Hello,

We connect offices and small data rooms to fibre, and we need a fixed 1U termination box for 19-inch racks. Up to four cables come in at the back, their fibres are spliced inside, and twelve SC simplex ports face the front. We expect to take 10,000 a year. Once spliced, a box may stay shut for years.

The box hangs from the front posts only, to IEC 60297, with 450 mm free between the posts. Nothing may reach more than 240 mm behind the posts' front faces. Without its lid it should weigh 2 kg at most. We order the lid separately: it is 1 mm sheet, held by M3 screws, and must fit within the 1U height.

Ports follow IEC 61754-4 and the usual adapter footprint (13.1 x 9.5 mm cut-out, M2 screws 18 mm apart), so that one port can be changed alone. Leave at least 25 mm between centres for fingers. A plug should go in with under 20 N and lose under 0.5 dB. Idle ports must be closed. Ship the box with its pigtails plugged in, in TIA-598 colour order.

Cables are 8 to 14 mm across. Our crews carry grommets for 22 mm holes, with a 16 mm bore; unused entries stay shut. Strength members are steel wire, aramid yarn or glass-fibre rod, and each anchor must hold 80 N of pull. Metal members and the box must be earthed; our lead ends in an M4 ring lug.

We protect splices with shrunk sleeves, 3 mm across and 45 mm long. No fibre may bend tighter than 30 mm radius. The splices need shielding, but with the lid off a splicer must reach them without tools, with under 15 N, and then have both hands free.

The boxes stand in dry rooms at -10 to +50 °C. The maker is a sheet-metal and plastics shop. Its moulds open in a straight line, with at most a plain side pin or two.

Regards

The designer's answer:

**What the rack leaves us**

One rack unit is 44.45 mm high. The front is 43.6 mm and the body behind it 42.6 mm, which leaves 1 mm for the lid. The body is 426 mm wide. With ears and screw heads on its sides it measures 436 mm, inside the 450 mm opening.

The loads are small but awkwardly placed: the box's weight hanging behind its ears, a plug pushed at 20 N, and a cable pulled at 80 N. I design the anchors for 100 N.

**Clamps beside the splices, not behind them**

A drawer would give easy access, but each opening would move the cables, and this box stays shut for years. A fixed box with an open top does the job.

Depth goes to the fibre. A plug's boot ends 37.5 mm behind the front face, and a 33 mm turn brings the fibre to 70.5 mm. The splice tray, 98 mm wide, starts at 73.5 mm. If the cable clamps and their anchor posts stood behind the tray, the box with its earth stud would reach 249 mm, past the 240 mm allowed, even with no gap left for fibre. The tray is only 157 mm long, so the clamps go in the rear corners beside it. The body is then 200 mm deep, and the earth stud ends 212 mm behind the posts' faces.

**Two thin sheets make the shell**

The chassis is DC01 steel, 1 mm thick: about 124,000 mm³, or 1.0 kg. The front panel adds 0.2 kg. At 1.5 mm these two would take the whole box from 1.6 to about 2.2 kg, over the limit. Folded flanges stiffen the thin sheet.

The front could be folded from the chassis blank. But it carries 24 tapped collars, which suit a progressive die, while the large chassis blank suits a turret punch and a brake. So the panel is a separate piece, spot welded to the floor and, at its top corners, to the side flanges. The chassis' rear corners are TIG welded. Both pieces are powder coated, with threads and earthing seats masked.

Each cable entry is a knockout: a 1 mm ring slit with two 2 mm bridges, 22 mm across when broken out.

**Hanging 200 mm of box from its front**

Each ear is 2 mm steel, held by two M4 screws. If the box relied on the screws in their 4.5 mm holes and they slipped, the rear could drop 0.25/12 x 188 = 3.9 mm. The gap to the next unit is 0.85 mm. So two 4 mm pegs, half-sheared from the side wall, enter 4.1 mm holes in the ear. That cuts the play to 0.05/13.5 x 179 = 0.7 mm.

**Cable pull is taken in the cable's own line**

A clamp on the sheath alone doesn't secure the strength member inside it, so each cable gets a clamp and an anchor post.

The clamp is a moulded cradle under a steel saddle, drawn down by two M3 nuts with about 250 N. The cradle's bed is level with the bottom of the grommet's bore, so the cable runs in straight. Empty, the clamp closes to 5 mm, so an 8 mm cable is gripped. The 30 mm studs also reach over a 16 mm one. Spring washers follow the sheath as it creeps. The saddle is S355, 1.5 mm thick. Its bending moment is 250 x 26/4 = 1,625 N·mm, which gives about 330 MPa at the rib tips against a yield of 355. The two ribs add stiffness rather than strength.

The post is an M5 stud with three flange nuts. The lowest clamps the stud to its footing. The other two stand face to face as a jaw, which can be set from 12 mm above the floor up to the cable's axis: 14 mm for an 8 mm cable, 17 mm for a 14 mm one. A lower jaw would load the post less, but a glass-fibre rod can't bend down to it. The post stands 4 mm beside the axis, so a central rod of up to 3 mm runs past the stud and under the nuts' flanges.

At 100 N and 17 mm the stud sees 1,700 N·mm, about 270 MPa at its thread root; an M4 stud would see about 560. Nor could the bare floor take that moment round a nut's flange: 6 x 1,700/(π x 5.9) = 550 MPa. So each pair of posts shares a footing, a 61 x 28 mm plate of 2 mm S355, spot welded to the floor. Being twice as thick, it sees a quarter of that, about 140 MPa. Its front and rear edges pass the moment to the floor over 122 mm, at about 84 MPa, or 134 MPa with both cables of a pair pulled at 80 N. DC01 may yield from 140 MPa, and the edges won't share the load quite evenly, so the thin floor is still the weaker link.

**Twelve splices and a cover that stays open**

The tray is moulded in ABS. Its wall turns at 38.2 mm inside radius. Two banks hold six sleeves each, every sleeve between four barbed teeth. The teeth stand 2.7 mm apart and so stay bent 0.15 mm against a 3 mm sleeve. The barbs narrow the way in to 2.1 mm. A tooth bends 0.45 mm to let a sleeve past, a strain of 1.5 x 1.4 x 0.45/7.7² = 1.6%. At half the height it would be over 6%, too much for ABS, so ribs carry the sleeves 5 mm above the floor.

A loose cover would need a hand and a place to lie. This one hinges on two snapped-in pins and swings past upright until it leans on the chassis' rear flange. A sprung tongue holds its front edge with 0.5 mm of overlap. Freeing it takes about 3 x 2,300 x 1.84 x 0.5/11.5³ = 4 N, and a bar stops the tongue from being bent too far.

**Ports built from identical halves**

Twelve ports in one row at 31.75 mm take 349 mm of the width. The adapters stand upright, so 22 mm stays free between their flanges.

At 120,000 adapters a year, a plastics shop can mould them itself. A one-piece shell fails: the holder's plate is 11.1 x 7.4 mm and can't pass the mouth. So two identical shells in PBT-GF30 are welded ultrasonically round two holders and a floating zirconia sleeve. The holders are PA6, which is tough enough for snap hooks but takes up moisture. Swelling of 1% adds 0.11 mm to the plate, within its 0.3 mm of play.

A soft TPE cap closes each idle port.

**Tools that open straight**

The tray's barbs and tabs and the holder's hooks each get an opening below them. The cap's barb is soft enough to strip from its mould. The tray needs two side pins, for the hinge bores. The cover's mould parts through its hinge pins. The cradle is cored from below. Ears, saddles and footings come from progressive dies.

**Bought parts and assembly**

We buy the studs, clinch nuts, screws, washers, nuts, zirconia sleeves, splice sleeves, pigtails and bundle wrap.

1. Press in the studs and clinch nuts, weld on the footings, weld the shell and coat it.
2. Fit the ears over their pegs.
3. Add cradles, saddles and post hardware.
4. Bolt down the tray, load the sleeves and snap the cover on.
5. Build and weld the adapters, and screw them in with all keys facing one way.
6. Plug in the pigtails by colour, coil and wrap them, and fit the caps.

**Check against the brief**

- Rack fit: met. 43.6 mm high, holes at 465.1 x 31.75 mm, 436 mm between the posts.
- Reach behind the posts: met, 212 mm.
- Mass without lid: met, about 1.6 kg.
- Lid: met. 1 mm of height, four M3 collars and two rear seats.
- Hanging from the front: to be tested. Peg play takes 0.7 of the 0.85 mm gap, and the ears' twist comes on top, so the screws must not slip. Their torque and that twist must be worked out before release.
- Port spacing and footprint: met, 31.75 mm. Cut-outs are 13.3 x 9.7 mm before paint. Each port has its own two M2 screws, so it can be changed alone. Its throat, 9.05 x 7.45 mm, lies within IEC 61754-4's 9.0 to 9.1 by 7.4 to 7.5.
- Plug force: to be tested. The hooks should take about 9 N and the ferrule spring 10 N. The ferrule's drag in its sleeve comes on top, so the hooks may have to be thinner.
- Loss under 0.5 dB: to be tested.
- Idle ports closed, pigtails in colour order: met.
- Cables of 8 to 14 mm, 22 mm grommets: met by size. The saddle would yield at about 270 N, little above its 250 N, so the nuts need a set torque. Even that scatters by more than the margin, so the saddle must get thicker or the force lower.
- Unused entries shut: met against objects, but the 1 mm slits let dust in. This stays open: the slits need a cover, or the buyer must say that dust may pass.
- 80 N on wire or yarn: to be tested. The floor round the footing decides it: 134 MPa leaves too little below 140 for uneven sharing, so the footing must grow or the floor get thicker.
- 80 N on glass-fibre rod: to be tested. The jaw meets a central rod in its own line, and by the sums above the footing carries the pull there. The floor isn't shown to until it or the footing is changed as above, nor is the post until its steel is chosen for 270 MPa plus the nut's preload. With a friction of 0.15 on both faces, the nuts must squeeze the rod with 80/(2 x 0.15) = 267 N and not crush it. Before release, a glass-fibre rod must hold 80 N in a pull test.
- Earthing: an M4 stud takes the lug, and posts and ears seat on bare steel. Continuity is to be tested.
- Twelve splices, shielded: met, two banks of six under the hinged cover.
- 30 mm bend radius: met along the tray's wall, at about 37.7 mm. Behind the plugs there is room for 33 mm, and on the way to the innermost sleeves for about 31 mm, but both depend on how the fibre is laid: to be tested.
- Access to the splices with the lid off: met, about 4 N, no tools, and the cover stays open. Unless the space above is free, though, the box must first be unscrewed from the rack.
- -10 to +50 °C, shut for years: to be tested, above all for clamp force and snap fits.
- Straight-opening moulds: met, with two side pins in one tool.

design.py (build123d, millimetres) builds the pieces and their assembly, and ends with product, the parts list, where each made piece names the folder of its shop programs. Its other words: bodies: what moves as one, the first standing still; joins: how the copies of a body hold; joints: a tree, each at 0 in the pose drawn; after: joints that move first; holds_by: the pair that keeps a setting, or hand, or load; flexible: thin and springy; stops: copies that meet at the end of a range; cables: drawn only; order: each copy with the way it comes from, and how far; show: about six seconds of the product at work; comes_out: pulls right out; in_place: wound, tied or threaded where it sits; limbs: a latch, tab or flap that bends as part of its piece; yearly: how many are made in a year; spec: the ratings, loads, sizes and flows of such a product; turn: leaves its place by turning; tools: tool points with their payload. Part 1 of 2:

FILE: design.py
"""1U rack fibre termination box with 12 SC simplex ports, lid off."""
from math import ceil, copysign, cos, radians, sin, tan

from build123d import *


# Rack face: IEC 60297 / EIA-310, 19 inch, 1U
RACK_W, RACK_H = 482.6, 43.6
RACK_HOLES_X, RACK_HOLES_Z = 465.1, 31.75
SLOT_L, SLOT_W = 12, 7
MID = RACK_H / 2

# Chassis and front panel; all sheet is bent at an inner radius of one thickness
T = 1
WIDTH, DEPTH = 426, 200
PAN_H = RACK_H - T  # leaves room for the lid
GAP, RELIEF = 0.3, 0.5
PAN_FRONT = 2 * T + GAP
FLANGE = 10
PANEL_TOP = 11.5
PANEL_FOOT = 14  # spot welded to the floor
ENTRY_X, ENTRY_Z, ENTRY_D = (131, 180), 19, 22
GROMMET_BORE = 16  # the installer fits a grommet in each entry that is opened
SLIT, BRIDGE = 1, 2  # round each knockout; the slit is one thickness wide
SWAGE_X = sum(ENTRY_X) / 2
SWAGE_W, SWAGE_H = 25, 1
SWAGE_L = ENTRY_X[1] - ENTRY_X[0] + SWAGE_W
LID_SEAT_X, LID_SEAT_L, LID_SEAT_W, LID_SEAT_H = 188.5, 15, 4, 2.3  # lanced bridges: the lid's tongues slide through them, under the rear flange
LID_SEAT_Y = DEPTH - FLANGE + T + LID_SEAT_W / 2  # a rim of one thickness stays at the flange's edge
LID_SCREW, LID_SCREW_Y, LID_SCREW_Z, COLLAR_H = 3, (50, 150), 34, 1.1
EARTH_Z, EARTH_STUD, EARTH_L = 9, 4, 15  # a stud outside the rear wall, whose two nuts grip the earth lead's lug

# Rack ear
EAR_T, EAR_LEG, EAR_R = 2, 27, 2
EAR_W = (RACK_W - WIDTH) / 2
EAR_SLOT_X = (RACK_HOLES_X - WIDTH) / 2
EAR_SCREW, EAR_SCREW_L, EAR_SCREW_Y, EAR_SCREW_PITCH, EAR_HOLE = 4, 6, 12, 24, 4.5
EAR_PEG, EAR_PEG_H, EAR_PEG_Y, EAR_PEG_PITCH, EAR_PEG_HOLE = 4, 0.6, 21, 27, 4.1  # half-sheared pegs keep the box level
CLINCH_HOLE, CLINCH_SHANK, CLINCH_D, CLINCH_H = 5.4, 0.9, 7.9, 2  # M4 clinch nuts

CLAMP_Y, CLAMP_L, CLAMP_W = 176, 38, 13.5
CLAMP_STUD, CLAMP_STUD_L, CLAMP_PITCH, CLAMP_HOLE = 3, 30, 26, 3.6
CRADLE_H, BED_FLARE = 11, 2
CABLE_BED = ENTRY_Z - GROMMET_BORE / 2 - T  # level with the bottom of the grommet's bore
CRADLE_ROOF, CRADLE_BOSS, CRADLE_RIB = 2.5, 6.4, 1.2
SADDLE_T, SADDLE_R, SADDLE_Z = 1.5, 1, T + CRADLE_H
ARCH_R, ARCH_RISE, ARCH_BLEND = 8, 4, 4
RIB_PITCH, RIB_R, RIB_H, RIB_SWEEP = 6, 1.5, 0.7, 5.5
POST_X, POST_Y, POST_STUD, POST_L = (135, 184), 154, 5, 30  # 4 beside each cable's axis, so that a central rod runs under the nuts' flanges
POST_NUT_AF, POST_NUT_H, POST_NUT_D = 8, 5, 11.8
FOOTING_L, FOOTING_W, FOOTING_T, FOOTING_HOLE = 61, 28, 2, 5.5  # one under each pair of posts
EARTH_WASHER_T = 1  # toothed; it also keeps the base nut off the stud's plain neck
NUT_AF, NUT_H, NUT_PITCH = 5.5, 2.4, 0.5
WASHER_T, SPRING_WASHER_T = 0.8, 0.8
FLANGE_NUT_AF, FLANGE_NUT_H, FLANGE_NUT_D, FLANGE_NUT_RIM = 7, 4.6, 10, 0.8  # M4, on the earth stud
EARTH_JAW = T + EARTH_WASHER_T + FLANGE_NUT_H
POST_JAW = T + FOOTING_T + 2 * POST_NUT_H  # the upper two nuts' flanges face each other here, at the jaw's lowest; they go up the stud to meet a rod

# Splice tray and cover
TRAY_Y = 122.5
TRAY_L, TRAY_W, TRAY_H = 157, 98, 11.2
END_R, CORNER_R = 70, 40  # stored fibre bends at 37.5 or more
WALL, DRAFT, PLAY = 1.8, 1, 0.1
BARB_LAND, LEAD_IN = 0.5, 30
CHANNEL_L, CHANNEL_W, CHANNEL_Y = 154, 12.6, 40.7
TIE_X, TIE_PITCH, TIE_L, TIE_W, TIE_GAP = 71, 5.4, 3, 1.6, 1.8  # the ties pass under the raised channels
TAB_X, TAB_ANGLE, TAB_L, TAB_W, TAB_T = 33, 14, 7, 6, WALL
COMB_X, COMB_Y, COMB_PITCH, COMB_SLOTS, COMB_GAP = (10.5, 16), 27, 4.7, 6, 2.7  # two banks
TOOTH_L, TOOTH_T, TOOTH_H, TOOTH_BARB, TOOTH_WINDOW = 4, 1.4, 9, 0.3, 1.2
BED_X, BED_T, BED_H = 6, 1.4, 5  # ribs that the sleeves lie on
SPLICE_D, SPLICE_L = 3, 45
SPLICE_Z = WALL + BED_H + SPLICE_D / 2
TOOTH_Z = SPLICE_Z + 0.4 * SPLICE_D  # underside of the barbs
TRAY_STUD, TRAY_STUD_L, TRAY_STUD_PITCH, TRAY_HOLE = 3, 10, 50, 3.6
COVER_T, NOTCH_W = 1.8, 15.5
HINGE_Y, HINGE_Z = 51.5, TRAY_H + COVER_T
LUG_X, LUG_W, LUG_L = 57.3, 3, 12
PIN_D, PIN_L = 2.5, 4.4
FORK_T, FORK_W, FORK_H, FORK_BORE, FORK_THROAT, FORK_SLIT = 2.4, 6, 2.2, 2.7, 2.1, 1.4
FORK_X = LUG_X + LUG_W / 2 + GAP + FORK_T / 2
CATCH_W, CATCH_T, CATCH_BARB, CATCH_TIP = 5.4, 1.6, 0.8, 2.2
CATCH_Z = HINGE_Z + GAP
CATCH_LEAN = CATCH_Z * tan(radians(DRAFT / 2))
CATCH_Y = -TRAY_W / 2 + CATCH_LEAN + CATCH_T  # inner face, under the barb
GUARD_X, GUARD_T, GUARD_L = (1.9, 6.6), 1.5, 2.8
STOP_Z, STOP_H, STOP_GAP = 14, 5, 0.9  # the bar that ends the catch's travel

# SC simplex adapter: IEC 61754-4. Its z runs from the optical plane to the mouth.
PORTS, PORT_PITCH = 12, 31.75
CUTOUT_L, CUTOUT_W = 13.3, 9.7  # the footprint's 13.1 x 9.5, and room for the paint
PORT_SCREW, PORT_SCREW_L, PORT_SCREW_PITCH, PORT_HOLE = 2, 5, 18, 2.3
PORT_COLLAR_H = 0.8
SC_FLANGE_L, SC_FLANGE_T, SC_FLANGE_R = 22, 1.5, 1.5
SC_L, SC_W, SC_H, SC_DRAFT = 12.8, 9.3, 13.7, 0.5
MOUTH_L, MOUTH_W, HOOKWAY_L, HOOKWAY_W = 9.1, 7.5, 11, 5.6
GUIDE_Z = 11  # the plug's guide is drafted both ways from this throat, which lies in the middle of the standard's 9.0 to 9.1 by 7.4 to 7.5
KEY_W, KEY_Z = 2.1, 5.6
SEAT_L, SEAT_W, SEAT_H = 11.4, 7.7, 1
PEG_X, PEG_Y, PEG_D, PEG_H, SOCKET_D, SOCKET_H = 8.2, 3, 1.2, 0.5, 1.4, 0.7
RIDGE_X, RIDGE_L, RIDGE_W, RIDGE_H = 6.7, 7.6, 0.7, 0.6  # energy director for the ultrasonic weld
TUBE_D, TUBE_H, TUBE_BORE, TUBE_LIP = 4.69, 6.6, 3.4, 2.7
HOOK_Z, HOOK_GAP, HOOK_W, WINGS_W = 7, 5.5, 4, 5.2  # the standard's catch plane, gap between the barbs, and widths
HOOK_X, HOOK_T, HOOK_LAND, HOOK_H, HOOK_BACK, HOOK_WINDOW = 3.75, 0.8, 0.8, 9.2, 8, 1.1
SLEEVE_D, SLEEVE_L, SLEEVE_SLIT, FERRULE_D = 3.2, 11.4, 0.4, 2.5
CAP_L, CAP_W, CAP_T, CAP_R = 12.6, 9.1, 1.5, 0.5
CAP_NECK, CAP_BARB_L, CAP_SQUEEZE, CAP_LEAD = 1.5, 1.8, 0.25, 15
CAP_NOSE, CAP_WALL, CAP_NAIL = 5.2, 1, 0.9
POCKET_L, POCKET_W, POCKET_DEPTH = 7.4, 5, 3.8
PLUG_NOSE, PLUG_GRIP, PLUG_RECESS, PLUG_KEY_L, PLUG_KEY_H, BOOT_D = 2, 25, 3, 6, 0.8, 6
PLUG_L, PLUG_W, PLUG_SHOULDERS, PLUG_CAMS, PLUG_WAIST, PLUG_WINDOW, FERRULE_TRAVEL = 8.95, 7.35, 6.8, 7, 5.2, 4.1, 0.3
PLUG_TIP, BOOT_TIP_D = 39, 2.8

# Pigtails, in the colour order of TIA-598
FIBRE_D, FIBRE_R = 0.9, 33
COLOURS = ["#2f62d0", "#f0641e", "#1e9a55", "#6b3a22", "#9a9da0", "#f4f4f4", "#d81e32", "#202020", "#f2c81e", "#8a46b4", "#f0a0b4", "#28b4b4"]
COIL_A, COIL_B, COIL_SPREAD = 91, 68, 7
WRAP_AT, WRAP_D, WRAP_BORE, WRAP_L = (107, 113, 4.5), 6, 4.9, 18

UP = (Align.CENTER, Align.CENTER, Align.MIN)
SIDES = (-1, 1)
PORT_XS = [(i - (PORTS - 1) / 2) * PORT_PITCH for i in range(PORTS)]
ENTRY_XS = sorted(s * x for s in SIDES for x in ENTRY_X)
CLAMP_STUDS = [(x + s * CLAMP_PITCH / 2, CLAMP_Y) for x in ENTRY_XS for s in SIDES]
POSTS = sorted((s * x, POST_Y) for s in SIDES for x in POST_X)
TRAY_STUDS = [(s * TRAY_STUD_PITCH / 2, TRAY_Y) for s in SIDES]
EAR_SCREW_ZS = [MID + s * EAR_SCREW_PITCH / 2 for s in SIDES]
EAR_PEG_ZS = [MID + s * EAR_PEG_PITCH / 2 for s in SIDES]
SPLICE_YS = [s * COMB_Y + (i - (COMB_SLOTS - 1) / 2) * COMB_PITCH for s in SIDES for i in range(COMB_SLOTS)]
GUARD_XS = sorted(s * x for s in SIDES for x in GUARD_X)
TOOTH_PLACES = [Pos(s * x, y) * Rot(Z=turn) * Pos(Y=-COMB_GAP / 2) for x, turn in zip(COMB_X, (0, 180)) for s in SIDES for y in SPLICE_YS]
TAB_PLACES = [Rot(Z=turn) * place for turn in (0, 180) for s in SIDES for place in (
    Pos(s * TAB_X, TRAY_W / 2 - WALL) * Rot(Z=-90),
    Pos(TRAY_L / 2 - END_R, 0) * Rot(Z=s * TAB_ANGLE) * Pos(END_R - WALL, 0) * Rot(Z=180))]


def bent(points, t):
    """Section of a sheet whose outer face runs anticlockwise through the points."""
    with BuildSketch() as section:
        with BuildLine():
            FilletPolyline(*points, radius=2 * t)
            offset(amount=t, side=Side.LEFT)
        make_face()
    return section.sketch


def swage():
    """Oblong form with 45 degree walls on z = 0; its sizes are those of the flat top."""
    with BuildPart() as form:
        for z, grown in ((0, SWAGE_H), (SWAGE_H, 0)):
            with BuildSketch(Plane.XY.offset(z)):
                SlotOverall(SWAGE_L + 2 * grown, SWAGE_W + 2 * grown)
        loft()
    return form.part


def lid_seat():
    """Form with a 45 degree ramp at each end on z = 0; it shears the sheet along both sides."""
    with BuildPart() as form:
        with BuildSketch(Plane.XZ):
            Trapezoid(LID_SEAT_L, LID_SEAT_H, 45, align=(Align.CENTER, Align.MIN))
        extrude(amount=LID_SEAT_W / 2, both=True)
    return form.part


def make_chassis():
    x, inner = WIDTH / 2, WIDTH / 2 - 2 * T - RELIEF
    with BuildPart() as chassis:
        # floor, side walls and their top flanges
        with BuildSketch(Plane.XZ.offset(-PAN_FRONT)):
            add(bent([(FLANGE - x, PAN_H), (-x, PAN_H), (-x, 0), (x, 0), (x, PAN_H), (x - FLANGE, PAN_H)], T))
        extrude(amount=-(DEPTH - T - GAP - PAN_FRONT))
        with Locations((0, DEPTH, PAN_H)):
            Box(WIDTH, 2 * (FLANGE + GAP), 2 * (2 * T + GAP), mode=Mode.SUBTRACT)
        with Locations((0, DEPTH, 0)):
            Box(2 * inner, 4 * T, 4 * T, mode=Mode.SUBTRACT)
        # rear wall; the corner reliefs are as long as its flange is wide, so that the punch passes
        with BuildSketch(Plane.YZ):
            add(bent([(DEPTH - FLANGE, 0), (DEPTH, 0), (DEPTH, PAN_H), (DEPTH - FLANGE, PAN_H)], T))
        extrude(amount=inner, both=True)
        with BuildSketch(Plane.YZ):
            add(bent([(DEPTH, 2 * T), (DEPTH, PAN_H), (DEPTH - FLANGE, PAN_H)], T))
        extrude(amount=x, both=True)
        with Locations(*[(s * x, DEPTH, 0) for s in SIDES]):
            Box(2 * (x - inner), 2 * (FLANGE + GAP), 2 * (x - inner), mode=Mode.SUBTRACT)
        # both rear corners are TIG welded, across the top flange and down the wall's upper half; the dressed beads aren't drawn
        # a swage round each pair of cable entries, and a lanced seat for the lid above it
        for form, places in (
                (swage(), [Pos(s * SWAGE_X, DEPTH, ENTRY_Z) * Rot(X=-90) for s in SIDES]),
                (lid_seat(), [Pos(s * LID_SEAT_X, LID_SEAT_Y, PAN_H - T) * Rot(X=180) for s in SIDES])):
            with Locations(*places):
                add(form)
                with Locations((0, 0, -T)):
                    add(form, mode=Mode.SUBTRACT)
        # knockouts, each held by two bridges
        with BuildSketch(Plane.XZ.offset(-DEPTH)):
            with Locations(*[(entry, ENTRY_Z) for entry in ENTRY_XS]):
                Circle(ENTRY_D / 2)
                Circle(ENTRY_D / 2 - SLIT, mode=Mode.SUBTRACT)
                Rectangle(BRIDGE, ENTRY_D, mode=Mode.SUBTRACT)
        extrude(amount=SWAGE_H + T, both=True, mode=Mode.SUBTRACT)
        # tapped collars for the lid's screws, and holes for the ears' clinch nuts
        with Locations(*[Pos(s * (x - T), y, LID_SCREW_Z) * Rot(Y=-90 * s) for s in SIDES for y in LID_SCREW_Y]):
            Cylinder((LID_SCREW + T) / 2, COLLAR_H, align=UP)
        with BuildSketch(Plane.YZ):
            with Locations(*[(y, LID_SCREW_Z) for y in LID_SCREW_Y]):
                Circle(LID_SCREW / 2)
            with Locations(*[(EAR_SCREW_Y, z) for z in EAR_SCREW_ZS]):
                Circle(CLINCH_HOLE / 2)
        extrude(amount=x, both=True, mode=Mode.SUBTRACT)
        with Locations(*[Pos(s * x, EAR_PEG_Y, z) * Rot(Y=90 * s) for s in SIDES for z in EAR_PEG_ZS]):
            Cylinder(EAR_PEG / 2, EAR_PEG_H, align=UP)
            with Locations((0, 0, -T)):
                Cylinder(EAR_PEG / 2, EAR_PEG_H, align=UP, mode=Mode.SUBTRACT)
        # holes for the clinch studs
        with Locations(Pos(0, DEPTH, EARTH_Z) * Rot(X=90)):
            Cylinder(EARTH_STUD / 2, T, align=UP, mode=Mode.SUBTRACT)
        with BuildSketch():
            for places, d in ((CLAMP_STUDS, CLAMP_STUD), (TRAY_STUDS, TRAY_STUD), (POSTS, POST_STUD)):
                with Locations(*places):
                    Circle(d / 2)
        extrude(amount=T, mode=Mode.SUBTRACT)
    return chassis.part


def make_front_panel():
    with BuildPart() as panel:
        with BuildSketch(Plane.YZ):
            add(bent([(PANEL_TOP, RACK_H), (0, RACK_H), (0, T), (PANEL_FOOT, T)], T))
        extrude(amount=WIDTH / 2, both=True)
        # the foot passes between the side walls
        with Locations(*[(s * WIDTH / 2, 0, T) for s in SIDES]):
            Box(2 * (2 * T + RELIEF), 2 * PANEL_FOOT, 2 * (2 * T + RELIEF), mode=Mode.SUBTRACT)
        # SC simplex cut-outs, each between two collars tapped M2
        with Locations(*[Pos(x, T, MID + s * PORT_SCREW_PITCH / 2) * Rot(X=-90) for x in PORT_XS for s in SIDES]):
            Cylinder((PORT_SCREW + T) / 2, PORT_COLLAR_H, align=UP)
        with BuildSketch(Plane.XZ):
            with Locations(*[(x, MID) for x in PORT_XS]):
                Rectangle(CUTOUT_W, CUTOUT_L)
                with GridLocations(0, PORT_SCREW_PITCH, 1, 2):
                    Circle(PORT_SCREW / 2)
        extrude(amount=-T - PORT_COLLAR_H, mode=Mode.SUBTRACT)
    return panel.part


def make_ear():
    with BuildPart() as ear:
        with BuildSketch():
            add(bent([(0, EAR_LEG), (0, 0), (EAR_W, 0)], EAR_T))
        extrude(amount=MID, both=True)
        fillet(ear.edges().filter_by(Axis.Y).group_by(Axis.X)[-1] + ear.edges().filter_by(Axis.X).group_by(Axis.Y)[-1], EAR_R)
        with BuildSketch(Plane.XZ):  # EIA-310 slots for M6
            with Locations(*[(EAR_SLOT_X, s * RACK_HOLES_Z / 2) for s in SIDES]):
                SlotOverall(SLOT_L, SLOT_W)
        extrude(amount=-EAR_T, mode=Mode.SUBTRACT)
        with BuildSketch(Plane.YZ):
            with Locations(*[(EAR_SCREW_Y, z - MID) for z in EAR_SCREW_ZS]):
                Circle(EAR_HOLE / 2)
            with Locations(*[(EAR_PEG_Y, z - MID) for z in EAR_PEG_ZS]):
                Circle(EAR_PEG_HOLE / 2)
        extrude(amount=EAR_T, mode=Mode.SUBTRACT)
    return ear.part


def cradle_room():
    """The cradle's hollow underside: four pockets between its ribs and bosses, and the holes for the studs."""
    with BuildPart() as room:
        with BuildSketch():
            Rectangle(CLAMP_L - 2 * WALL, CLAMP_W - 2 * WALL)
            Rectangle(CLAMP_L, CRADLE_RIB, mode=Mode.SUBTRACT)
            Rectangle(CRADLE_RIB, CLAMP_W, mode=Mode.SUBTRACT)
            with GridLocations(CLAMP_PITCH, 0, 2, 1):
                Circle(CRADLE_BOSS / 2, mode=Mode.SUBTRACT)
        extrude(amount=CRADLE_H - CRADLE_ROOF, taper=DRAFT / 2)
        with BuildSketch(Plane.XY.offset(CRADLE_H)):
            with GridLocations(CLAMP_PITCH, 0, 2, 1):
                Circle(CLAMP_HOLE / 2)
        extrude(amount=-CRADLE_H, taper=-DRAFT / 2)
    return room.part


def make_cradle():
    with BuildPart() as cradle:
        with BuildSketch():
            RectangleRounded(CLAMP_L, CLAMP_W, SADDLE_R)
        extrude(amount=CRADLE_H, taper=DRAFT / 2)
        # the cable's bed runs right across, and is rounded off at both ends
        axis = Axis((0, 0, CABLE_BED + ARCH_R), (0, 1, 0))
        with BuildSketch(Plane.XY.offset(axis.position.Z)):
            Rectangle(ARCH_R + BED_FLARE, CLAMP_W, align=(Align.MIN, Align.CENTER))
            with Locations((ARCH_R + BED_FLARE, 0)):
                SlotOverall(CLAMP_W, 2 * BED_FLARE, rotation=90, mode=Mode.SUBTRACT)
        revolve(axis=axis, mode=Mode.SUBTRACT)
        add(cradle_room(), mode=Mode.SUBTRACT)
    return cradle.part


def saddle_form(lift):
    """All that lies under the saddle's underside (lift 0) or under its top face (lift SADDLE_T)."""
    with BuildPart() as form:
        with BuildSketch(Plane.XZ) as arch:
            with Locations((0, ARCH_RISE - ARCH_R)):
                Circle(ARCH_R + lift)
            with Locations((0, lift)):
                Rectangle(2 * CLAMP_L, 2 * ARCH_R, align=(Align.CENTER, Align.MAX))
            fillet(arch.vertices().group_by(Axis.Y)[-1].filter_by_position(Axis.X, -CLAMP_L / 2, CLAMP_L / 2), ARCH_BLEND - lift)
        extrude(amount=CLAMP_W, both=True)
        with Locations(*[Pos(0, s * RIB_PITCH / 2, ARCH_RISE + RIB_H - RIB_R - RIB_SWEEP) * Rot(X=90) * Rot(Z=-90) for s in SIDES]):
            Torus(RIB_SWEEP, RIB_R + lift)
    return form.part


def make_saddle():
    with BuildPart() as saddle:
        with BuildSketch():
            RectangleRounded(CLAMP_L, CLAMP_W, SADDLE_R)
            with GridLocations(CLAMP_PITCH, 0, 2, 1):
                Circle(CLAMP_HOLE / 2, mode=Mode.SUBTRACT)
        extrude(amount=ARCH_R)
        add(saddle_form(SADDLE_T), mode=Mode.INTERSECT)
        add(saddle_form(0), mode=Mode.SUBTRACT)
    return saddle.part


def make_footing():
    """Plate that spreads the pull on two anchor posts over the thin floor."""
    with BuildPart() as footing:
        with BuildSketch():
            RectangleRounded(FOOTING_L, FOOTING_W, EAR_R)
            with GridLocations(POST_X[1] - POST_X[0], 0, 2, 1):
                Circle(FOOTING_HOLE / 2, mode=Mode.SUBTRACT)
        extrude(amount=FOOTING_T)
    return footing.part


def oval(inset=0):
    """Outline of the tray's fibre race."""
    r, y = END_R - inset, TRAY_W / 2 - inset
    with BuildSketch() as race:
        x = TRAY_L / 2 - END_R + (r * r - y * y) ** 0.5
        with BuildLine():
            for s in SIDES:
                Line((-x, s * y), (x, s * y))
                ThreePointArc((s * x, -y), (s * (TRAY_L / 2 - inset), 0), (s * x, y))
        make_face()
        fillet(race.vertices(), CORNER_R - inset)
    return race.sketch

def tray_windows():
    """Openings from below: under the entry channels, each tab, each barb and the catch's stop."""
    with BuildPart() as windows:
        with BuildSketch():
            with GridLocations(0, 2 * CHANNEL_Y, 1, 2):
                Rectangle(CHANNEL_L, CHANNEL_W)
            add(oval(), mode=Mode.SUBTRACT)
        extrude(amount=TIE_GAP)
        with BuildSketch(Plane.XY.offset(TRAY_H - TAB_T)):
            with Locations(*TAB_PLACES), Locations((TAB_L / 2, 0)):
                Rectangle(TAB_L + 2 * GAP, TAB_W + GAP)
        extrude(amount=TAB_T - TRAY_H, taper=-DRAFT)
        with BuildSketch(Plane.XY.offset(CATCH_Z)):
            with Locations((0, CATCH_Y)):
                Rectangle(CATCH_W, 2 * CATCH_BARB, align=(Align.CENTER, Align.MIN))
        extrude(amount=-CATCH_Z, taper=-DRAFT / 2)
        with BuildSketch(Plane.XY.offset(STOP_Z - STOP_H)):
            for left, right in zip(GUARD_XS, GUARD_XS[1:]):
                with Locations(((left + right) / 2, -TRAY_W / 2 - STOP_GAP + PLAY)):
                    Rectangle(right - left - GUARD_T, GUARD_L, align=(Align.CENTER, Align.MAX))
        extrude(amount=STOP_H - STOP_Z, taper=-DRAFT / 2)
        with BuildSketch(Plane.XY.offset(TOOTH_Z)):
            with Locations(*TOOTH_PLACES):
                Rectangle(TOOTH_L, TOOTH_WINDOW, align=(Align.CENTER, Align.MIN))
        extrude(amount=-TOOTH_Z, taper=-DRAFT / 2)
    return windows.part

def make_tray():
    front = -TRAY_W / 2
    with BuildPart() as tray:
        # oval race with an entry channel at each corner
        extrude(oval(), TRAY_H, taper=DRAFT)
        with BuildSketch():
            with GridLocations(0, 2 * CHANNEL_Y, 1, 2):
                Rectangle(CHANNEL_L, CHANNEL_W)
        extrude(amount=TRAY_H, taper=DRAFT)
        with BuildSketch():  # webs to the hinge forks
            with Locations(*[(s * FORK_X, HINGE_Y) for s in SIDES]):
                Rectangle(FORK_T - GAP, HINGE_Y - CHANNEL_Y, align=(Align.CENTER, Align.MAX))
        extrude(amount=TRAY_H - GAP, taper=DRAFT)
        extrude(Pos(Z=WALL) * oval(WALL), TRAY_H, taper=-DRAFT, mode=Mode.SUBTRACT)
        with BuildSketch(Plane.XY.offset(WALL + TIE_GAP)):
            with GridLocations(0, 2 * CHANNEL_Y, 1, 2):
                Rectangle(TRAY_L, CHANNEL_W - 2 * WALL)
        extrude(amount=TRAY_H, taper=-DRAFT, mode=Mode.SUBTRACT)
        inner_wall = CHANNEL_Y - CHANNEL_W / 2 + WALL
        ends = tray.edges().filter_by(lambda e: abs(e.length - TRAY_H + WALL + TIE_GAP) < PLAY and abs(abs(e.center().Y) - inner_wall) < GAP)
        fillet(ends.sort_by(lambda e: abs(e.center().X))[:4], WALL / 3)  # where the fibres turn into the race
        floor = tray.faces().filter_by_position(Axis.Z, WALL - PLAY, WALL + PLAY).sort_by(SortBy.AREA)[-1]
        fillet(floor.edges(), WALL / 4)
        # hinge forks, slit down to the floor so that the cover's pins snap in
        with BuildSketch():
            with Locations(*[(s * FORK_X, HINGE_Y) for s in SIDES]):
                Rectangle(FORK_T, FORK_W)
        extrude(amount=HINGE_Z + FORK_H, taper=DRAFT)
        with BuildSketch(Plane.YZ):
            with Locations((HINGE_Y, HINGE_Z)):
                Circle(FORK_BORE / 2)
                Rectangle(FORK_THROAT, FORK_H, align=(Align.CENTER, Align.MIN))
            with Locations((HINGE_Y, HINGE_Z + FORK_H)):
                Rectangle(FORK_THROAT, FORK_THROAT, rotation=45)
        extrude(amount=TRAY_L / 2, both=True, mode=Mode.SUBTRACT)
        with BuildSketch(Plane.XY.offset(WALL)):
            with Locations((0, HINGE_Y)):
                Rectangle(TRAY_L, FORK_SLIT)
        extrude(amount=HINGE_Z - WALL, taper=-DRAFT / 2, mode=Mode.SUBTRACT)
        # catch: a barbed tongue in a gap of the front wall, behind a guard that stops it
        with BuildSketch():
            with Locations((0, front - GUARD_L)):
                Rectangle(2 * GUARD_X[1] + GUARD_T, GUARD_L + CATCH_T, align=(Align.CENTER, Align.MIN))
        extrude(amount=STOP_Z, taper=DRAFT / 2)
        with BuildSketch(Plane.XY.offset(WALL)):
            with Locations((0, front - STOP_GAP)):
                Rectangle(2 * (GUARD_X[1] - GUARD_T), 2 * WALL, align=(Align.CENTER, Align.MIN))
        extrude(amount=STOP_Z, taper=-DRAFT / 2, mode=Mode.SUBTRACT)
        with BuildSketch():
            with Locations((0, front)):
                Rectangle(CATCH_W, CATCH_T + CATCH_BARB + 2 * CATCH_LEAN, align=(Align.CENTER, Align.MIN))
        extrude(amount=CATCH_Z + CATCH_TIP, taper=DRAFT / 2)
        with Locations(Pos(0, CATCH_Y + CATCH_BARB, CATCH_Z + BARB_LAND) * Rot(X=LEAD_IN)):
            Box(CATCH_W, CATCH_TIP, 2 * CATCH_TIP, align=(Align.CENTER, Align.MIN, Align.MIN), mode=Mode.SUBTRACT)
        # tabs that keep the fibre loops down
        with BuildSketch(Plane.XY.offset(TRAY_H)):
            with Locations(*TAB_PLACES), Locations((TAB_L - TAB_W / 2, 0)):
                Circle(TAB_W / 2)
                Rectangle(TAB_L - TAB_W / 2 + WALL / 2, TAB_W, align=(Align.MAX, Align.CENTER))
        extrude(amount=-TAB_T)
        # staggered combs: each splice sleeve snaps down onto two ribs between four barbed teeth of its own, which stay sprung against it
        with BuildSketch(Plane.XY.offset(WALL)):
            with Locations(*TOOTH_PLACES), Locations((0, TOOTH_BARB + PLAY / 2)):
                Rectangle(TOOTH_L, TOOTH_T + TOOTH_BARB + PLAY, align=(Align.CENTER, Align.MAX))
        extrude(amount=TOOTH_H, taper=DRAFT / 2)
        chamfer(tray.edges(Select.LAST).filter_by(Axis.X).group_by(Axis.Z)[-1], TOOTH_BARB)
        with BuildSketch(Plane.XY.offset(WALL)):
            with GridLocations(2 * BED_X, 2 * COMB_Y, 2, 2):
                Rectangle(BED_T, COMB_SLOTS * COMB_PITCH)
        extrude(amount=BED_H, taper=DRAFT / 2)
        add(tray_windows(), mode=Mode.SUBTRACT)
        # holes for cable ties and for the floor studs
        with BuildSketch():
            with GridLocations(2 * TIE_X, 2 * CHANNEL_Y, 2, 2), GridLocations(TIE_PITCH, TIE_PITCH, 2, 2):
                Rectangle(TIE_L, TIE_W)
            with GridLocations(TRAY_STUD_PITCH, 0, 2, 1):
                Circle(TRAY_HOLE / 2)
        extrude(amount=WALL + TIE_GAP, mode=Mode.SUBTRACT)
    return tray.part


def make_cover():
    with BuildPart() as cover:
        with BuildSketch():
            add(oval())
            with GridLocations(0, 2 * CHANNEL_Y, 1, 2):
                Rectangle(CHANNEL_L, CHANNEL_W)
            with Locations((0, CATCH_Y + GAP)):
                Rectangle(NOTCH_W, NOTCH_W, align=(Align.CENTER, Align.MAX), mode=Mode.SUBTRACT)
        extrude(amount=COVER_T)
        for s in SIDES:  # hinge lugs, with their pins outward
            with BuildSketch(Plane.YZ.offset(s * LUG_X)):
                with Locations((HINGE_Y + COVER_T - LUG_L / 2, COVER_T)):
                    SlotOverall(LUG_L, 2 * COVER_T)
            extrude(amount=LUG_W / 2, both=True)
            with Locations(Pos(s * (LUG_X + LUG_W / 2), HINGE_Y, COVER_T) * Rot(Y=90 * s)):
                Cylinder(PIN_D / 2, PIN_L, align=UP)
    return cover.part


def shell_mouth():
    """The outer end of the plug's guide."""
    with BuildPart() as mouth:
        with BuildSketch(Plane.XY.offset(SC_H)):
            Rectangle(MOUTH_L, MOUTH_W)
        extrude(amount=GUIDE_Z - SC_H, taper=SC_DRAFT)
    return mouth.part


def shell_room():
    """The inside of an adapter shell: the plug's guide, room for the hooks and the holder's seat."""
    with BuildPart() as room:
        add(shell_mouth())
        extrude(room.faces().sort_by(Axis.Z)[0], GUIDE_Z, taper=-SC_DRAFT)
        with BuildSketch(Plane.XY.offset(SC_H)):
            Rectangle(HOOKWAY_L, HOOKWAY_W)
        extrude(amount=-SC_H, taper=-SC_DRAFT)
        Box(SEAT_L, SEAT_W, SEAT_H + PLAY / 2, align=UP)
        with Locations(*[(-s * PEG_X, s * PEG_Y) for s in SIDES]):  # sockets and groove for the other half's pegs and ridge
            Cylinder(SOCKET_D / 2, SOCKET_H, align=UP)
        with Locations((-RIDGE_X, 0)):
            Box(RIDGE_W + PLAY, RIDGE_L + PLAY, RIDGE_H / 2, align=UP)
    return room.part


def make_adapter_shell():
    with BuildPart() as shell:
        with BuildSketch():
            RectangleRounded(SC_FLANGE_L, SC_W, SC_FLANGE_R)
            with GridLocations(PORT_SCREW_PITCH, 0, 2, 1):
                Circle(PORT_HOLE / 2, mode=Mode.SUBTRACT)
        extrude(amount=SC_FLANGE_T)
        with BuildSketch(Plane.XY.offset(SC_FLANGE_T)):
            Rectangle(SC_L, SC_W)
        extrude(amount=SC_H - SC_FLANGE_T, taper=SC_DRAFT)
        add(shell_room(), mode=Mode.SUBTRACT)
        with BuildSketch(Plane.XY.offset(KEY_Z)):  # key slot
            with Locations((0, SC_W / 2)):
                Rectangle(KEY_W, SC_W / 2)
        extrude(amount=SC_H, taper=-SC_DRAFT, mode=Mode.SUBTRACT)
        with Locations(*[(s * PEG_X, s * PEG_Y, -PEG_H) for s in SIDES]):
            Cylinder(PEG_D / 2, PEG_H, align=UP)
        # the ridge is drawn as moulded; in the weld its tip melts into the other shell's groove
        with BuildSketch(Plane.XZ), Locations((RIDGE_X, 0)):
            Polygon((-RIDGE_W / 2, 0), (0, -RIDGE_H), (RIDGE_W / 2, 0), align=None)
        extrude(amount=RIDGE_L / 2, both=True)
    return shell.part


def holder_room():
    """The split sleeve's bore, and the openings under the barbs and under their wings' ramps."""
    with BuildPart() as room:
        Cylinder(TUBE_BORE / 2, (SLEEVE_L + GAP) / 2, align=UP)
        Cylinder(TUBE_LIP / 2, TUBE_H, align=UP)
        with BuildSketch(Plane.XY.offset(HOOK_Z)):
            with PolarLocations(HOOK_X, 2):
                Rectangle(HOOK_WINDOW, WINGS_W, align=(Align.MAX, Align.CENTER))
        extrude(amount=-HOOK_Z, taper=-SC_DRAFT)
        ramp = HOOK_LAND * tan(radians(LEAD_IN))
        for side in SIDES:
            with BuildSketch(Plane.XZ.offset(side * HOOK_W / 2)):
                Polygon((HOOK_GAP / 2, HOOK_Z), (HOOK_GAP / 2 + ramp, HOOK_Z), (HOOK_GAP / 2, HOOK_Z + HOOK_LAND), align=None)
                mirror(about=Plane.YZ)
            extrude(amount=(WINGS_W - HOOK_W) / 2, dir=(0, -side, 0))
    return room.part


def make_sleeve_holder():
    with BuildPart() as holder:
        with BuildSketch(Plane.XY.offset(SEAT_H)):
            Circle(TUBE_D / 2)
        extrude(amount=TUBE_H - SEAT_H, taper=SC_DRAFT)
        with BuildSketch(Plane.XY.offset(HOOK_Z)):  # arms
            with PolarLocations(HOOK_X + HOOK_T, 2):
                Rectangle(HOOK_T + GAP, HOOK_W, align=(Align.MAX, Align.CENTER))
        extrude(amount=-HOOK_Z, taper=-SC_DRAFT)
        # each barb has a square catch, a lead-in, and a back that falls away to clear the shell
        tip, back, rise = HOOK_GAP / 2, HOOK_X + HOOK_T, HOOK_H - HOOK_Z
        with BuildSketch(Plane.XZ):
            Polygon((tip, HOOK_Z), (back, HOOK_Z), (back - rise * tan(radians(HOOK_BACK)), HOOK_H),
                    (tip + (rise - HOOK_LAND) * tan(radians(LEAD_IN)), HOOK_H), (tip, HOOK_Z + HOOK_LAND), align=None)
            mirror(about=Plane.YZ)
        extrude(amount=WINGS_W / 2, both=True)
        # its wings stand out beside the arm: they ride up the cams of the plug's grip, and lift the hook when that is pulled
        with Locations(*[(0, s * (HOOK_W + WINGS_W) / 2, HOOK_Z) for s in SIDES]), PolarLocations(HOOK_X, 2):
            Box(HOOK_T, WINGS_W, rise, align=(Align.MIN, Align.CENTER, Align.MIN), mode=Mode.SUBTRACT)
        Box(SEAT_L - GAP, SEAT_W - GAP, SEAT_H, align=UP)
        add(holder_room(), mode=Mode.SUBTRACT)
    return holder.part


def cap_pocket():
    with BuildPart() as pocket:
        for length, depth in ((POCKET_L, POCKET_DEPTH), (CAP_NOSE - 2 * CAP_WALL, CAP_T + SC_H - TUBE_H - CAP_WALL)):
            with BuildSketch(Plane.XY.offset(CAP_T)):
                RectangleRounded(length, POCKET_W, CAP_R)
            extrude(amount=-depth, taper=DRAFT)
    return pocket.part


def make_dust_cap():
    with BuildPart() as cap:
        with BuildSketch():
            RectangleRounded(CAP_L, CAP_W, CAP_R)
        extrude(amount=CAP_T)
        with Locations(*[Pos(s * CAP_L / 2, 0) * Rot(Y=45) for s in SIDES]):  # room for a fingernail under each end
            Box(CAP_NAIL, CAP_W, CAP_NAIL, mode=Mode.SUBTRACT)
        with BuildSketch():
            RectangleRounded(MOUTH_L, MOUTH_W, CAP_R)
        extrude(amount=-CAP_NECK)
        with BuildSketch(Plane.XY.offset(-CAP_NECK)):  # a barb all round, which the mouth squeezes
            RectangleRounded(MOUTH_L + 2 * CAP_SQUEEZE, MOUTH_W + 2 * CAP_SQUEEZE, CAP_R + CAP_SQUEEZE)
        extrude(amount=-CAP_BARB_L, taper=CAP_LEAD)
        with BuildSketch(Plane.XY.offset(-CAP_NECK)):  # the nose passes between the hooks, covers the key slot and shuts the sleeve's tube
            RectangleRounded(CAP_NOSE, MOUTH_W - PLAY, CAP_R)
        extrude(amount=KEY_Z + CAP_NECK - SC_H, taper=SC_DRAFT)
        with Locations((0, 0, TUBE_H - SC_H)):
            Box(CAP_NOSE, TUBE_D, TUBE_H, align=(Align.CENTER, Align.CENTER, Align.MAX), mode=Mode.SUBTRACT)
        add(cap_pocket(), mode=Mode.SUBTRACT)
    return cap.part


def make_split_sleeve():
    with BuildPart() as sleeve:
        with BuildSketch():
            Circle(SLEEVE_D / 2)
            Circle(FERRULE_D / 2, mode=Mode.SUBTRACT)
            Rectangle(SLEEVE_D, SLEEVE_SLIT, align=(Align.MIN, Align.CENTER), mode=Mode.SUBTRACT)
        extrude(amount=SLEEVE_L / 2, both=True)
    return sleeve.part


def make_pigtail_plug():
    """SC plug to IEC 61754-4, latched; its ferrule stands past the optical plane, z = 0, until a mate presses it back."""
    # a bought unit drawn as one solid, though its ferrule is sprung and its grip, which carries the cams, slides
    waist, rear, strip = PLUG_WAIST / 2, HOOK_Z + PLUG_RECESS, (HOOKWAY_W - PLUG_WINDOW) / 2
    shoulder = [(waist, HOOK_Z), (PLUG_SHOULDERS / 2, HOOK_Z)]
    cam = [(waist, HOOK_Z + HOOK_LAND), (PLUG_CAMS / 2, HOOK_Z - HOOK_LAND)]
    with BuildPart() as plug:
        with Locations((0, 0, PLUG_NOSE)):
            Box(PLUG_L, PLUG_W, PLUG_GRIP - PLUG_NOSE, align=UP)
        chamfer(plug.edges().group_by(Axis.Z)[0], BARB_LAND)
        # on each side a shoulder for the barb, between two cams for its wings
        for y, width, side in ((0, PLUG_WINDOW, shoulder), *[(s * (PLUG_WINDOW + strip) / 2, strip, cam) for s in SIDES]):
            with BuildSketch(Plane.XZ.offset(y)):
                Polygon((PLUG_L, PLUG_NOSE), (PLUG_L, rear), (waist, rear), *side, (side[-1][0], 2 * PLUG_NOSE), (HOOK_GAP / 2, PLUG_NOSE), align=None)
                mirror(about=Plane.YZ)
            extrude(amount=width / 2, both=True, mode=Mode.SUBTRACT)
        with Locations((0, PLUG_W / 2, HOOK_Z)):
            Box(KEY_W - 2 * PLAY, 2 * PLUG_KEY_H, PLUG_KEY_L, align=UP)
        Cylinder(TUBE_D / 2 + PLAY, TUBE_H + PLAY, align=UP, mode=Mode.SUBTRACT)
        with Locations((0, 0, -FERRULE_TRAVEL)):
            Cylinder(FERRULE_D / 2, FERRULE_TRAVEL + TUBE_H + PLAY, align=UP)
        with Locations((0, 0, PLUG_GRIP)):  # boot
            Cone(BOOT_D / 2, BOOT_TIP_D / 2, PLUG_TIP - PLUG_GRIP, align=UP)
    return plug.part


def make_rod(d, length):
    """A clinch stud or a splice sleeve."""
    with BuildPart() as rod:
        Cylinder(d / 2, length, align=UP)
        chamfer(rod.edges().group_by(Axis.Z)[-1], 0.12 * d)
    return rod.part


def make_ring(bore, d, height):
    """A washer or the bundle's wrap."""
    with BuildPart() as ring:
        Cylinder(d / 2, height, align=UP)
        Hole(bore / 2)
    return ring.part


def make_nut(d, flats, height, flange=0):
    with BuildPart() as nut:
        with BuildSketch():
            RegularPolygon(flats / 2, 6, major_radius=False)
        extrude(amount=height)
        Cone(flats / 2 + height / tan(radians(30)), 0.48 * flats, height, align=UP, mode=Mode.INTERSECT)
        if flange:
            Cylinder(flange / 2, FLANGE_NUT_RIM, align=UP)
            with Locations((0, 0, FLANGE_NUT_RIM)):
                Cone(flange / 2, flats / 2, FLANGE_NUT_RIM, align=UP)
        Hole(d / 2)
    return nut.part


def make_pan_screw(d, length):
    with BuildPart() as screw:
        Cylinder(d, 0.78 * d, align=UP)
        fillet(screw.edges().group_by(Axis.Z)[-1], 0.45 * d)
        with BuildSketch(Plane.XY.offset(0.78 * d)):  # cross recess
            Rectangle(d, d / 5, rotation=45)
            Rectangle(d, d / 5, rotation=-45)
        extrude(amount=-d / 2, mode=Mode.SUBTRACT)
        with Locations((0, 0, -length)):
            Cylinder(d / 2, length, align=UP)
    return screw.part


def make_clinch_nut():
    with BuildPart() as nut:
        Cylinder(CLINCH_D / 2, CLINCH_H, align=UP)
        with Locations((0, 0, -CLINCH_SHANK)):
            Cylinder(CLINCH_HOLE / 2, CLINCH_SHANK, align=UP)
        Hole(EAR_SCREW / 2)
    return nut.part


def coil(angle, lane):
    """A point of the pigtail coil round the tray; lane runs from 0 inside to 1 outside."""
    c, s = (copysign(abs(v) ** 0.7, v) for v in (cos(radians(angle)), sin(radians(angle))))
    return Vector((COIL_A + COIL_SPREAD * lane) * c, TRAY_Y + (COIL_B + COIL_SPREAD * lane) * s, 2 * T + COIL_SPREAD * (5 * lane % 1))


def pigtail(i):
    """From the boot along the tray's front, clear of its cover, through the wrap, and round the tray to a free end."""
    x, boot, lane = PORT_XS[i], PLUG_TIP - SC_FLANGE_T, (5 * i % PORTS) / PORTS
    run, height = boot + FIBRE_R - i % 2 / 2, MID - 2 - 0.8 * i
    path = [((x, boot, MID), (0, 1, 0))]
    if i < 2:  # the farthest two swing wide
        bow = (48, 37)[i]
        path += [((x + bow, boot + bow, height), (1, 0, 0)), ((-TRAY_L / 3, run, height), (1, -0.1, 0))]
    elif x < PORT_PITCH:
        path.append(((x + FIBRE_R, run, height), (1, 0, 0)))
    if x < PORT_PITCH:
        path.append(((WRAP_AT[0] - FIBRE_R - 1, run, MID / 2 + i / 6), (1, 0, -0.15)))
    else:  # an S of two equal arcs
        across = (WRAP_AT[0] - x) / (2 * FIBRE_R)
        path.append((((x + WRAP_AT[0]) / 2, run, MID / 2 + 2), (2 * across, max(1 - across ** 2, 0), -0.5)))
    core = Vector(WRAP_AT) + Vector((WRAP_BORE - FIBRE_D) / 2, 0, 0).rotate(Axis.Y, 360 * i / PORTS)
    path += [(core + (0, s * WRAP_L / 2, 0), (0, 1, 0)) for s in SIDES]
    for angle in range(45, 496, 45):
        track = lane if angle < 360 else lane + 0.5 / PORTS
        path.append((coil(angle, track), (coil(angle + 1, track) - coil(angle - 1, track)).normalized()))
    path.append(((-130 + 22 * lane, 160 - 28 * lane, 4), (-1 + lane / 2, -0.3 - lane / 2, 0)))
    return [["box", list(point), list(way)] for point, way in path]


if __name__ == "__main__":
    ear, cradle, saddle = make_ear(), make_cradle(), make_saddle()
    shell, holder, sleeve, cap, plug = make_adapter_shell(), make_sleeve_holder(), make_split_sleeve(), make_dust_cap(), make_pigtail_plug()
    port_screw, ear_screw, clinch_nut = make_pan_screw(PORT_SCREW, PORT_SCREW_L), make_pan_screw(EAR_SCREW, EAR_SCREW_L), make_clinch_nut()
    clamp_stud, post_stud, tray_stud = make_rod(CLAMP_STUD, CLAMP_STUD_L), make_rod(POST_STUD, POST_L), make_rod(TRAY_STUD, TRAY_STUD_L)
    nut, post_nut = make_nut(CLAMP_STUD, NUT_AF, NUT_H), make_nut(POST_STUD, POST_NUT_AF, POST_NUT_H, POST_NUT_D)
    earth_nut, footing = make_nut(EARTH_STUD, FLANGE_NUT_AF, FLANGE_NUT_H, FLANGE_NUT_D), make_footing()
    tray_washer, spring_washer, earth_washer = make_ring(3.2, 9, WASHER_T), make_ring(3.1, 6.2, SPRING_WASHER_T), make_ring(4.3, 8, EARTH_WASHER_T)
    splice = make_rod(SPLICE_D, SPLICE_L)
    posts, earth = [Pos(x, y) for x, y in POSTS], Pos(0, DEPTH - T, EARTH_Z) * Rot(X=-90)
    nut_seats = [Pos(x, y, SADDLE_Z + SADDLE_T) for x, y in CLAMP_STUDS] + [Pos(x, y, T + WALL + WASHER_T) for x, y in TRAY_STUDS]

    fronts = [Plane((x, -SC_FLANGE_T, MID), x_dir=(0, 0, -1), z_dir=(0, -1, 0)).location for x in PORT_XS]
    rears = [place * Rot(Y=180) for place in fronts]
    ear_holes = [Pos(s * WIDTH / 2, EAR_SCREW_Y, z) * Rot(Y=90 * s) for s in SIDES for z in EAR_SCREW_ZS]

    assembly = Compound(children=[
        Location() * make_chassis(),  # Chassis-1
        Location() * make_front_panel(),  # Front panel-1
        *[Pos(s * WIDTH / 2, 0, MID) * Rot(Y=90 - 90 * s) * ear for s in SIDES],  # Ear
        *[place * Pos(Z=EAR_T) * ear_screw for place in ear_holes],  # Ear screw
        *[place * Pos(Z=-T) * Rot(X=180) * clinch_nut for place in ear_holes],  # Clinch nut
        *[Pos(x, y) * clamp_stud for x, y in CLAMP_STUDS],  # Clamp stud
        *[Pos(x, CLAMP_Y, T) * cradle for x in ENTRY_XS],  # Cradle
        *[Pos(x, CLAMP_Y, SADDLE_Z) * saddle for x in ENTRY_XS],  # Saddle
        *[place * post_stud for place in posts],  # Post stud
        *[Pos(s * sum(POST_X) / 2, POST_Y, T) * footing for s in SIDES],  # Footing
        *[place * Pos(Z=T + FOOTING_T) * post_nut for place in posts],  # Post base nut
        *[place * Pos(Z=POST_JAW) * Rot(X=180) * post_nut for place in posts],  # Post jaw nut
        *[place * Pos(Z=POST_JAW) * post_nut for place in posts],  # Post top nut
        earth * make_rod(EARTH_STUD, EARTH_L),  # Earth stud-1
        earth * Pos(Z=T) * earth_washer,  # Earth washer-1
        earth * Pos(Z=EARTH_JAW) * Rot(X=180) * earth_nut,  # Earth base nut-1
        earth * Pos(Z=EARTH_JAW) * earth_nut,  # Earth top nut-1
        *[Pos(x, y) * tray_stud for x, y in TRAY_STUDS],  # Tray stud
        Pos(0, TRAY_Y, T) * make_tray(),  # Splice tray-1
        *[Pos(x, y, T + WALL) * tray_washer for x, y in TRAY_STUDS],  # Tray washer
        *[seat * spring_washer for seat in nut_seats],  # Spring washer
        *[seat * Pos(Z=SPRING_WASHER_T) * nut for seat in nut_seats[:-2]],  # Clamp nut
        *[seat * Pos(Z=SPRING_WASHER_T) * nut for seat in nut_seats[-2:]],  # Tray nut
        *[Pos(-SPLICE_L / 2, TRAY_Y + y, T + SPLICE_Z) * Rot(Y=90) * splice for y in SPLICE_YS],  # Splice sleeve
        Pos(0, TRAY_Y, T + TRAY_H) * make_cover(),  # Tray cover-1
        *[place * shell for place in fronts + rears],  # Adapter shell
        *[place * holder for place in fronts + rears],  # Sleeve holder
        *[place * sleeve for place in fronts],  # Split sleeve
        *[place * Pos(s * PORT_SCREW_PITCH / 2, 0, SC_FLANGE_T) * port_screw for place in fronts for s in SIDES],  # Adapter screw
        *[place * Pos(Z=SC_H) * cap for place in fronts],  # Dust cap
        *[place * plug for place in rears],  # Pigtail plug
        Pos(WRAP_AT) * Rot(X=90) * Pos(Z=-WRAP_L / 2) * make_ring(WRAP_BORE, WRAP_D, WRAP_L),  # Bundle wrap-1
    ])


def copies(name, count, first=1):
    return [f"{name}-{i}" for i in range(first, first + count)]


def adapter(i):
    """Steps that build one adapter, from its rear shell forward."""
    stack = (f"Sleeve holder-{i + PORTS}", f"Split sleeve-{i}", f"Sleeve holder-{i}", f"Adapter shell-{i}")
    return {"group": f"adapter {i}", "steps": [{"put": [f"Adapter shell-{i + PORTS}"]}, *[{"put": [copy], "from": FRONT, "travel": 20} for copy in stack]]}


ABOVE, BELOW, FRONT, REAR = [0, 0, 1], [0, 0, -1], [0, -1, 0], [0, 1, 0]
PORT_NUMBERS = range(1, PORTS + 1)
STUDS = copies("Clamp stud", 8) + copies("Post stud", 4) + copies("Tray stud", 2)
POST_STACK = ("Post base nut", "Post jaw nut", "Post top nut")
EARTH_STACK = ("Earth washer", "Earth base nut", "Earth top nut")
BLACK, BLACK_PLASTIC, BLUE, OFF_WHITE = "#1c1c1f paint", "#262628 plastic", "#1668c8 plastic", "#e0e0da plastic"
EARTH_NUT, POST_NUT = [  # drawn without their teeth
    {"bought": f"serrated flange nut M{d}, class 8, zinc plated", "material": "steel, class 8", "finish": "zinc steel", "grams": grams,
     "threads": [{"male": False, "d": d, "pitch": pitch, "from": [0, 0, 0], "to": [0, 0, height]}]}
    for d, pitch, height, grams in ((EARTH_STUD, 0.7, FLANGE_NUT_H, 1.5), (POST_STUD, 0.8, POST_NUT_H, 2))]
COVER_OPEN, CATCH_OPEN, CLAMP_LIFT = 117, 5.2, 13
NUTS_BACK = {f"nut {n}": 360 * CLAMP_LIFT / NUT_PITCH for n in (5, 6)}
NUT_OFF = 360 * ceil((CLAMP_STUD_L - SADDLE_Z - SADDLE_T) / NUT_PITCH)

product = {
    "name": "1U rack fibre termination box, 12 SC ports",
    "yearly": 10000,
    "pieces": {
        "Chassis": {"folder": "chassis", "material": "steel DC01", "finish": BLACK},
        "Front panel": {"folder": "front_panel", "material": "steel DC01", "finish": BLACK},
        "Ear": {"folder": "ear", "material": "steel DC01", "finish": BLACK},
        "Cradle": {"folder": "cradle", "material": "PA6-GF30", "finish": BLACK_PLASTIC},
        "Saddle": {"folder": "saddle", "material": "structural steel S355", "finish": "brass-yellow zinc"},
        "Footing": {"folder": "footing", "material": "structural steel S355", "finish": BLACK},  # coated with the shell; the nuts' seats are masked
        "Splice tray": {"folder": "splice_tray", "material": "ABS", "finish": OFF_WHITE},
        "Tray cover": {"folder": "tray_cover", "material": "ABS", "finish": OFF_WHITE},
        "Adapter shell": {"folder": "adapter_shell", "material": "PBT-GF30", "finish": BLUE},
        "Sleeve holder": {"folder": "sleeve_holder", "material": "PA6", "finish": BLUE},
        "Dust cap": {"folder": "dust_cap", "material": "TPE", "finish": BLACK_PLASTIC},
        "Ear screw": {"bought": "ISO7045 M4x6", "finish": "blackened steel"},
        "Clinch nut": {"bought": "CLINCH M4"},
        "Clamp stud": {"bought": "STUD M3x30"},
        # a split ring, drawn flat and closed
        "Spring washer": {"bought": "spring lock washer M3, DIN 127 B, 3.1 x 6.2 x 0.8", "material": "spring steel", "finish": "zinc steel", "grams": 0.11},
        "Clamp nut": {"bought": "ISO4032 M3", "finish": "brass-yellow zinc"},
        "Post stud": {"bought": "STUD M5x30"},
        "Earth stud": {"bought": "STUD M4x15"},
        "Earth washer": {"bought": "serrated lock washer M4, DIN 6798 A, 4.3 x 8", "material": "spring steel", "finish": "zinc steel", "grams": 0.14},
        "Earth base nut": EARTH_NUT,
        "Earth top nut": EARTH_NUT,
        "Post base nut": POST_NUT,
        "Post jaw nut": POST_NUT,
        "Post top nut": POST_NUT,
        "Tray stud": {"bought": "STUD M3x10"},
        "Tray washer": {"bought": "large or penny washer ISO7093 M3, 9 x 0.8, zinc steel", "material": "mild steel", "finish": "zinc steel", "grams": 0.35},
        "Tray nut": {"bought": "ISO4032 M3"},
        "Adapter screw": {"bought": "ISO7045 M2x5"},
        "Split sleeve": {"bought": "zirconia split sleeve for 2.5 mm ferrules, 3.2 x 11.4", "material": "ceramic", "finish": "white ceramic", "grams": 0.2},
        "Pigtail plug": {"bought": "SC/UPC single-mode pigtail, 0.9 mm buffer, ferrule sprung 10 N", "material": "PBT", "finish": BLUE, "grams": 4},
        "Splice sleeve": {"bought": "heat-shrink splice protection sleeve 3 x 45 with steel rod", "material": "LDPE", "finish": "clear", "grams": 0.5},
        "Bundle wrap": {"bought": "spiral cable wrap 6 x 18", "material": "LDPE", "finish": "clear", "grams": 0.2, "flexible": True},  # drawn as a plain tube
    },
    "bodies": {"box": ["Chassis-1"], "cover": ["Tray cover-1"], "cap": ["Dust cap-7"],
               "saddle": ["Saddle-3", *copies("Spring washer", 2, 5)], "nut 5": ["Clamp nut-5"], "nut 6": ["Clamp nut-6"]},
    "joins": [
        ["Front panel-1", "Chassis-1", "weld"],  # spot welds along the foot and at both ends of the top flange
        *[[copy, "Chassis-1", "weld"] for copy in copies("Footing", 2)],  # spot welds along the front and rear edges
        *[[copy, "Chassis-1", "press"] for copy in [*STUDS, "Earth stud-1", *copies("Clinch nut", 4)]],  # clinched: the sheet flows into a groove that isn't drawn
        *[[f"Adapter shell-{i}", f"Adapter shell-{i + PORTS}", "weld"] for i in PORT_NUMBERS],  # ultrasonic
        *[[f"Pigtail plug-{i}", f"Sleeve holder-{i + PORTS}", "snap"] for i in PORT_NUMBERS],
        *[[f"Dust cap-{i}", f"Adapter shell-{i}", "press"] for i in PORT_NUMBERS if i != 7],
        *[[copy, "Splice tray-1", "snap"] for copy in copies("Splice sleeve", 12)],  # the teeth are drawn unbent, 0.15 into the sleeve
        ["Tray cover-1", "Splice tray-1", "snap"],  # only the hinge pins snap in, and they turn in their forks
    ],
    "limbs": [{"name": "catch", "of": "Splice tray-1", "at": [0, TRAY_Y + CATCH_Y - CATCH_T / 2, T + WALL], "axis": [1, 0, 0], "range": [0, CATCH_OPEN],
               "box": [[-CATCH_W / 2 - GAP, -TRAY_W / 2 - GAP, WALL + PLAY], [CATCH_W / 2 + GAP, CATCH_Y + 2 * CATCH_BARB, CATCH_Z + 2 * CATCH_TIP]]}],
    "joints": [
        {"name": "cover", "type": "hinge", "on": "box", "moves": "cover", "at": [0, TRAY_Y + HINGE_Y, T + HINGE_Z], "axis": [-1, 0, 0],
         "range": [0, COVER_OPEN], "after": {"catch": CATCH_OPEN}},
        {"name": "cap", "type": "slide", "on": "box", "moves": "cap", "at": [PORT_XS[6], -SC_FLANGE_T - SC_H, MID], "axis": FRONT, "range": [0, 25],
         "comes_out": True, "holds_by": ["Dust cap-7", "Adapter shell-7"]},
        *[{"name": name, "type": "screw", "on": "box", "moves": name, "at": [*at, 0], "axis": ABOVE, "pitch": NUT_PITCH, "range": [0, NUT_OFF], "comes_out": True}
          for name, at in zip(NUTS_BACK, CLAMP_STUDS[4:])],
        # in use the cable holds the saddle up and the nuts hold it down; with no cable in, a hand lifts it and it falls back
        {"name": "saddle", "type": "slide", "on": "box", "moves": "saddle", "at": [ENTRY_X[0], CLAMP_Y, SADDLE_Z], "axis": ABOVE,
         "range": [0, CLAMP_LIFT], "after": NUTS_BACK, "holds_by": "hand"},
    ],
    "stops": [{"joint": "cover", "at": 0, "between": ["Tray cover-1", "Splice tray-1"]},
              {"joint": "cover", "at": COVER_OPEN, "between": ["Tray cover-1", "Chassis-1"]},
              {"joint": "saddle", "at": 0, "between": ["Saddle-3", "Cradle-3"]},
              {"joint": "saddle", "at": CLAMP_LIFT, "between": ["Spring washer-5", "Clamp nut-5"]}],
    "cables": [{"d": FIBRE_D, "finish": f"{colour} plastic", "through": pigtail(i)} for i, colour in enumerate(COLOURS)],
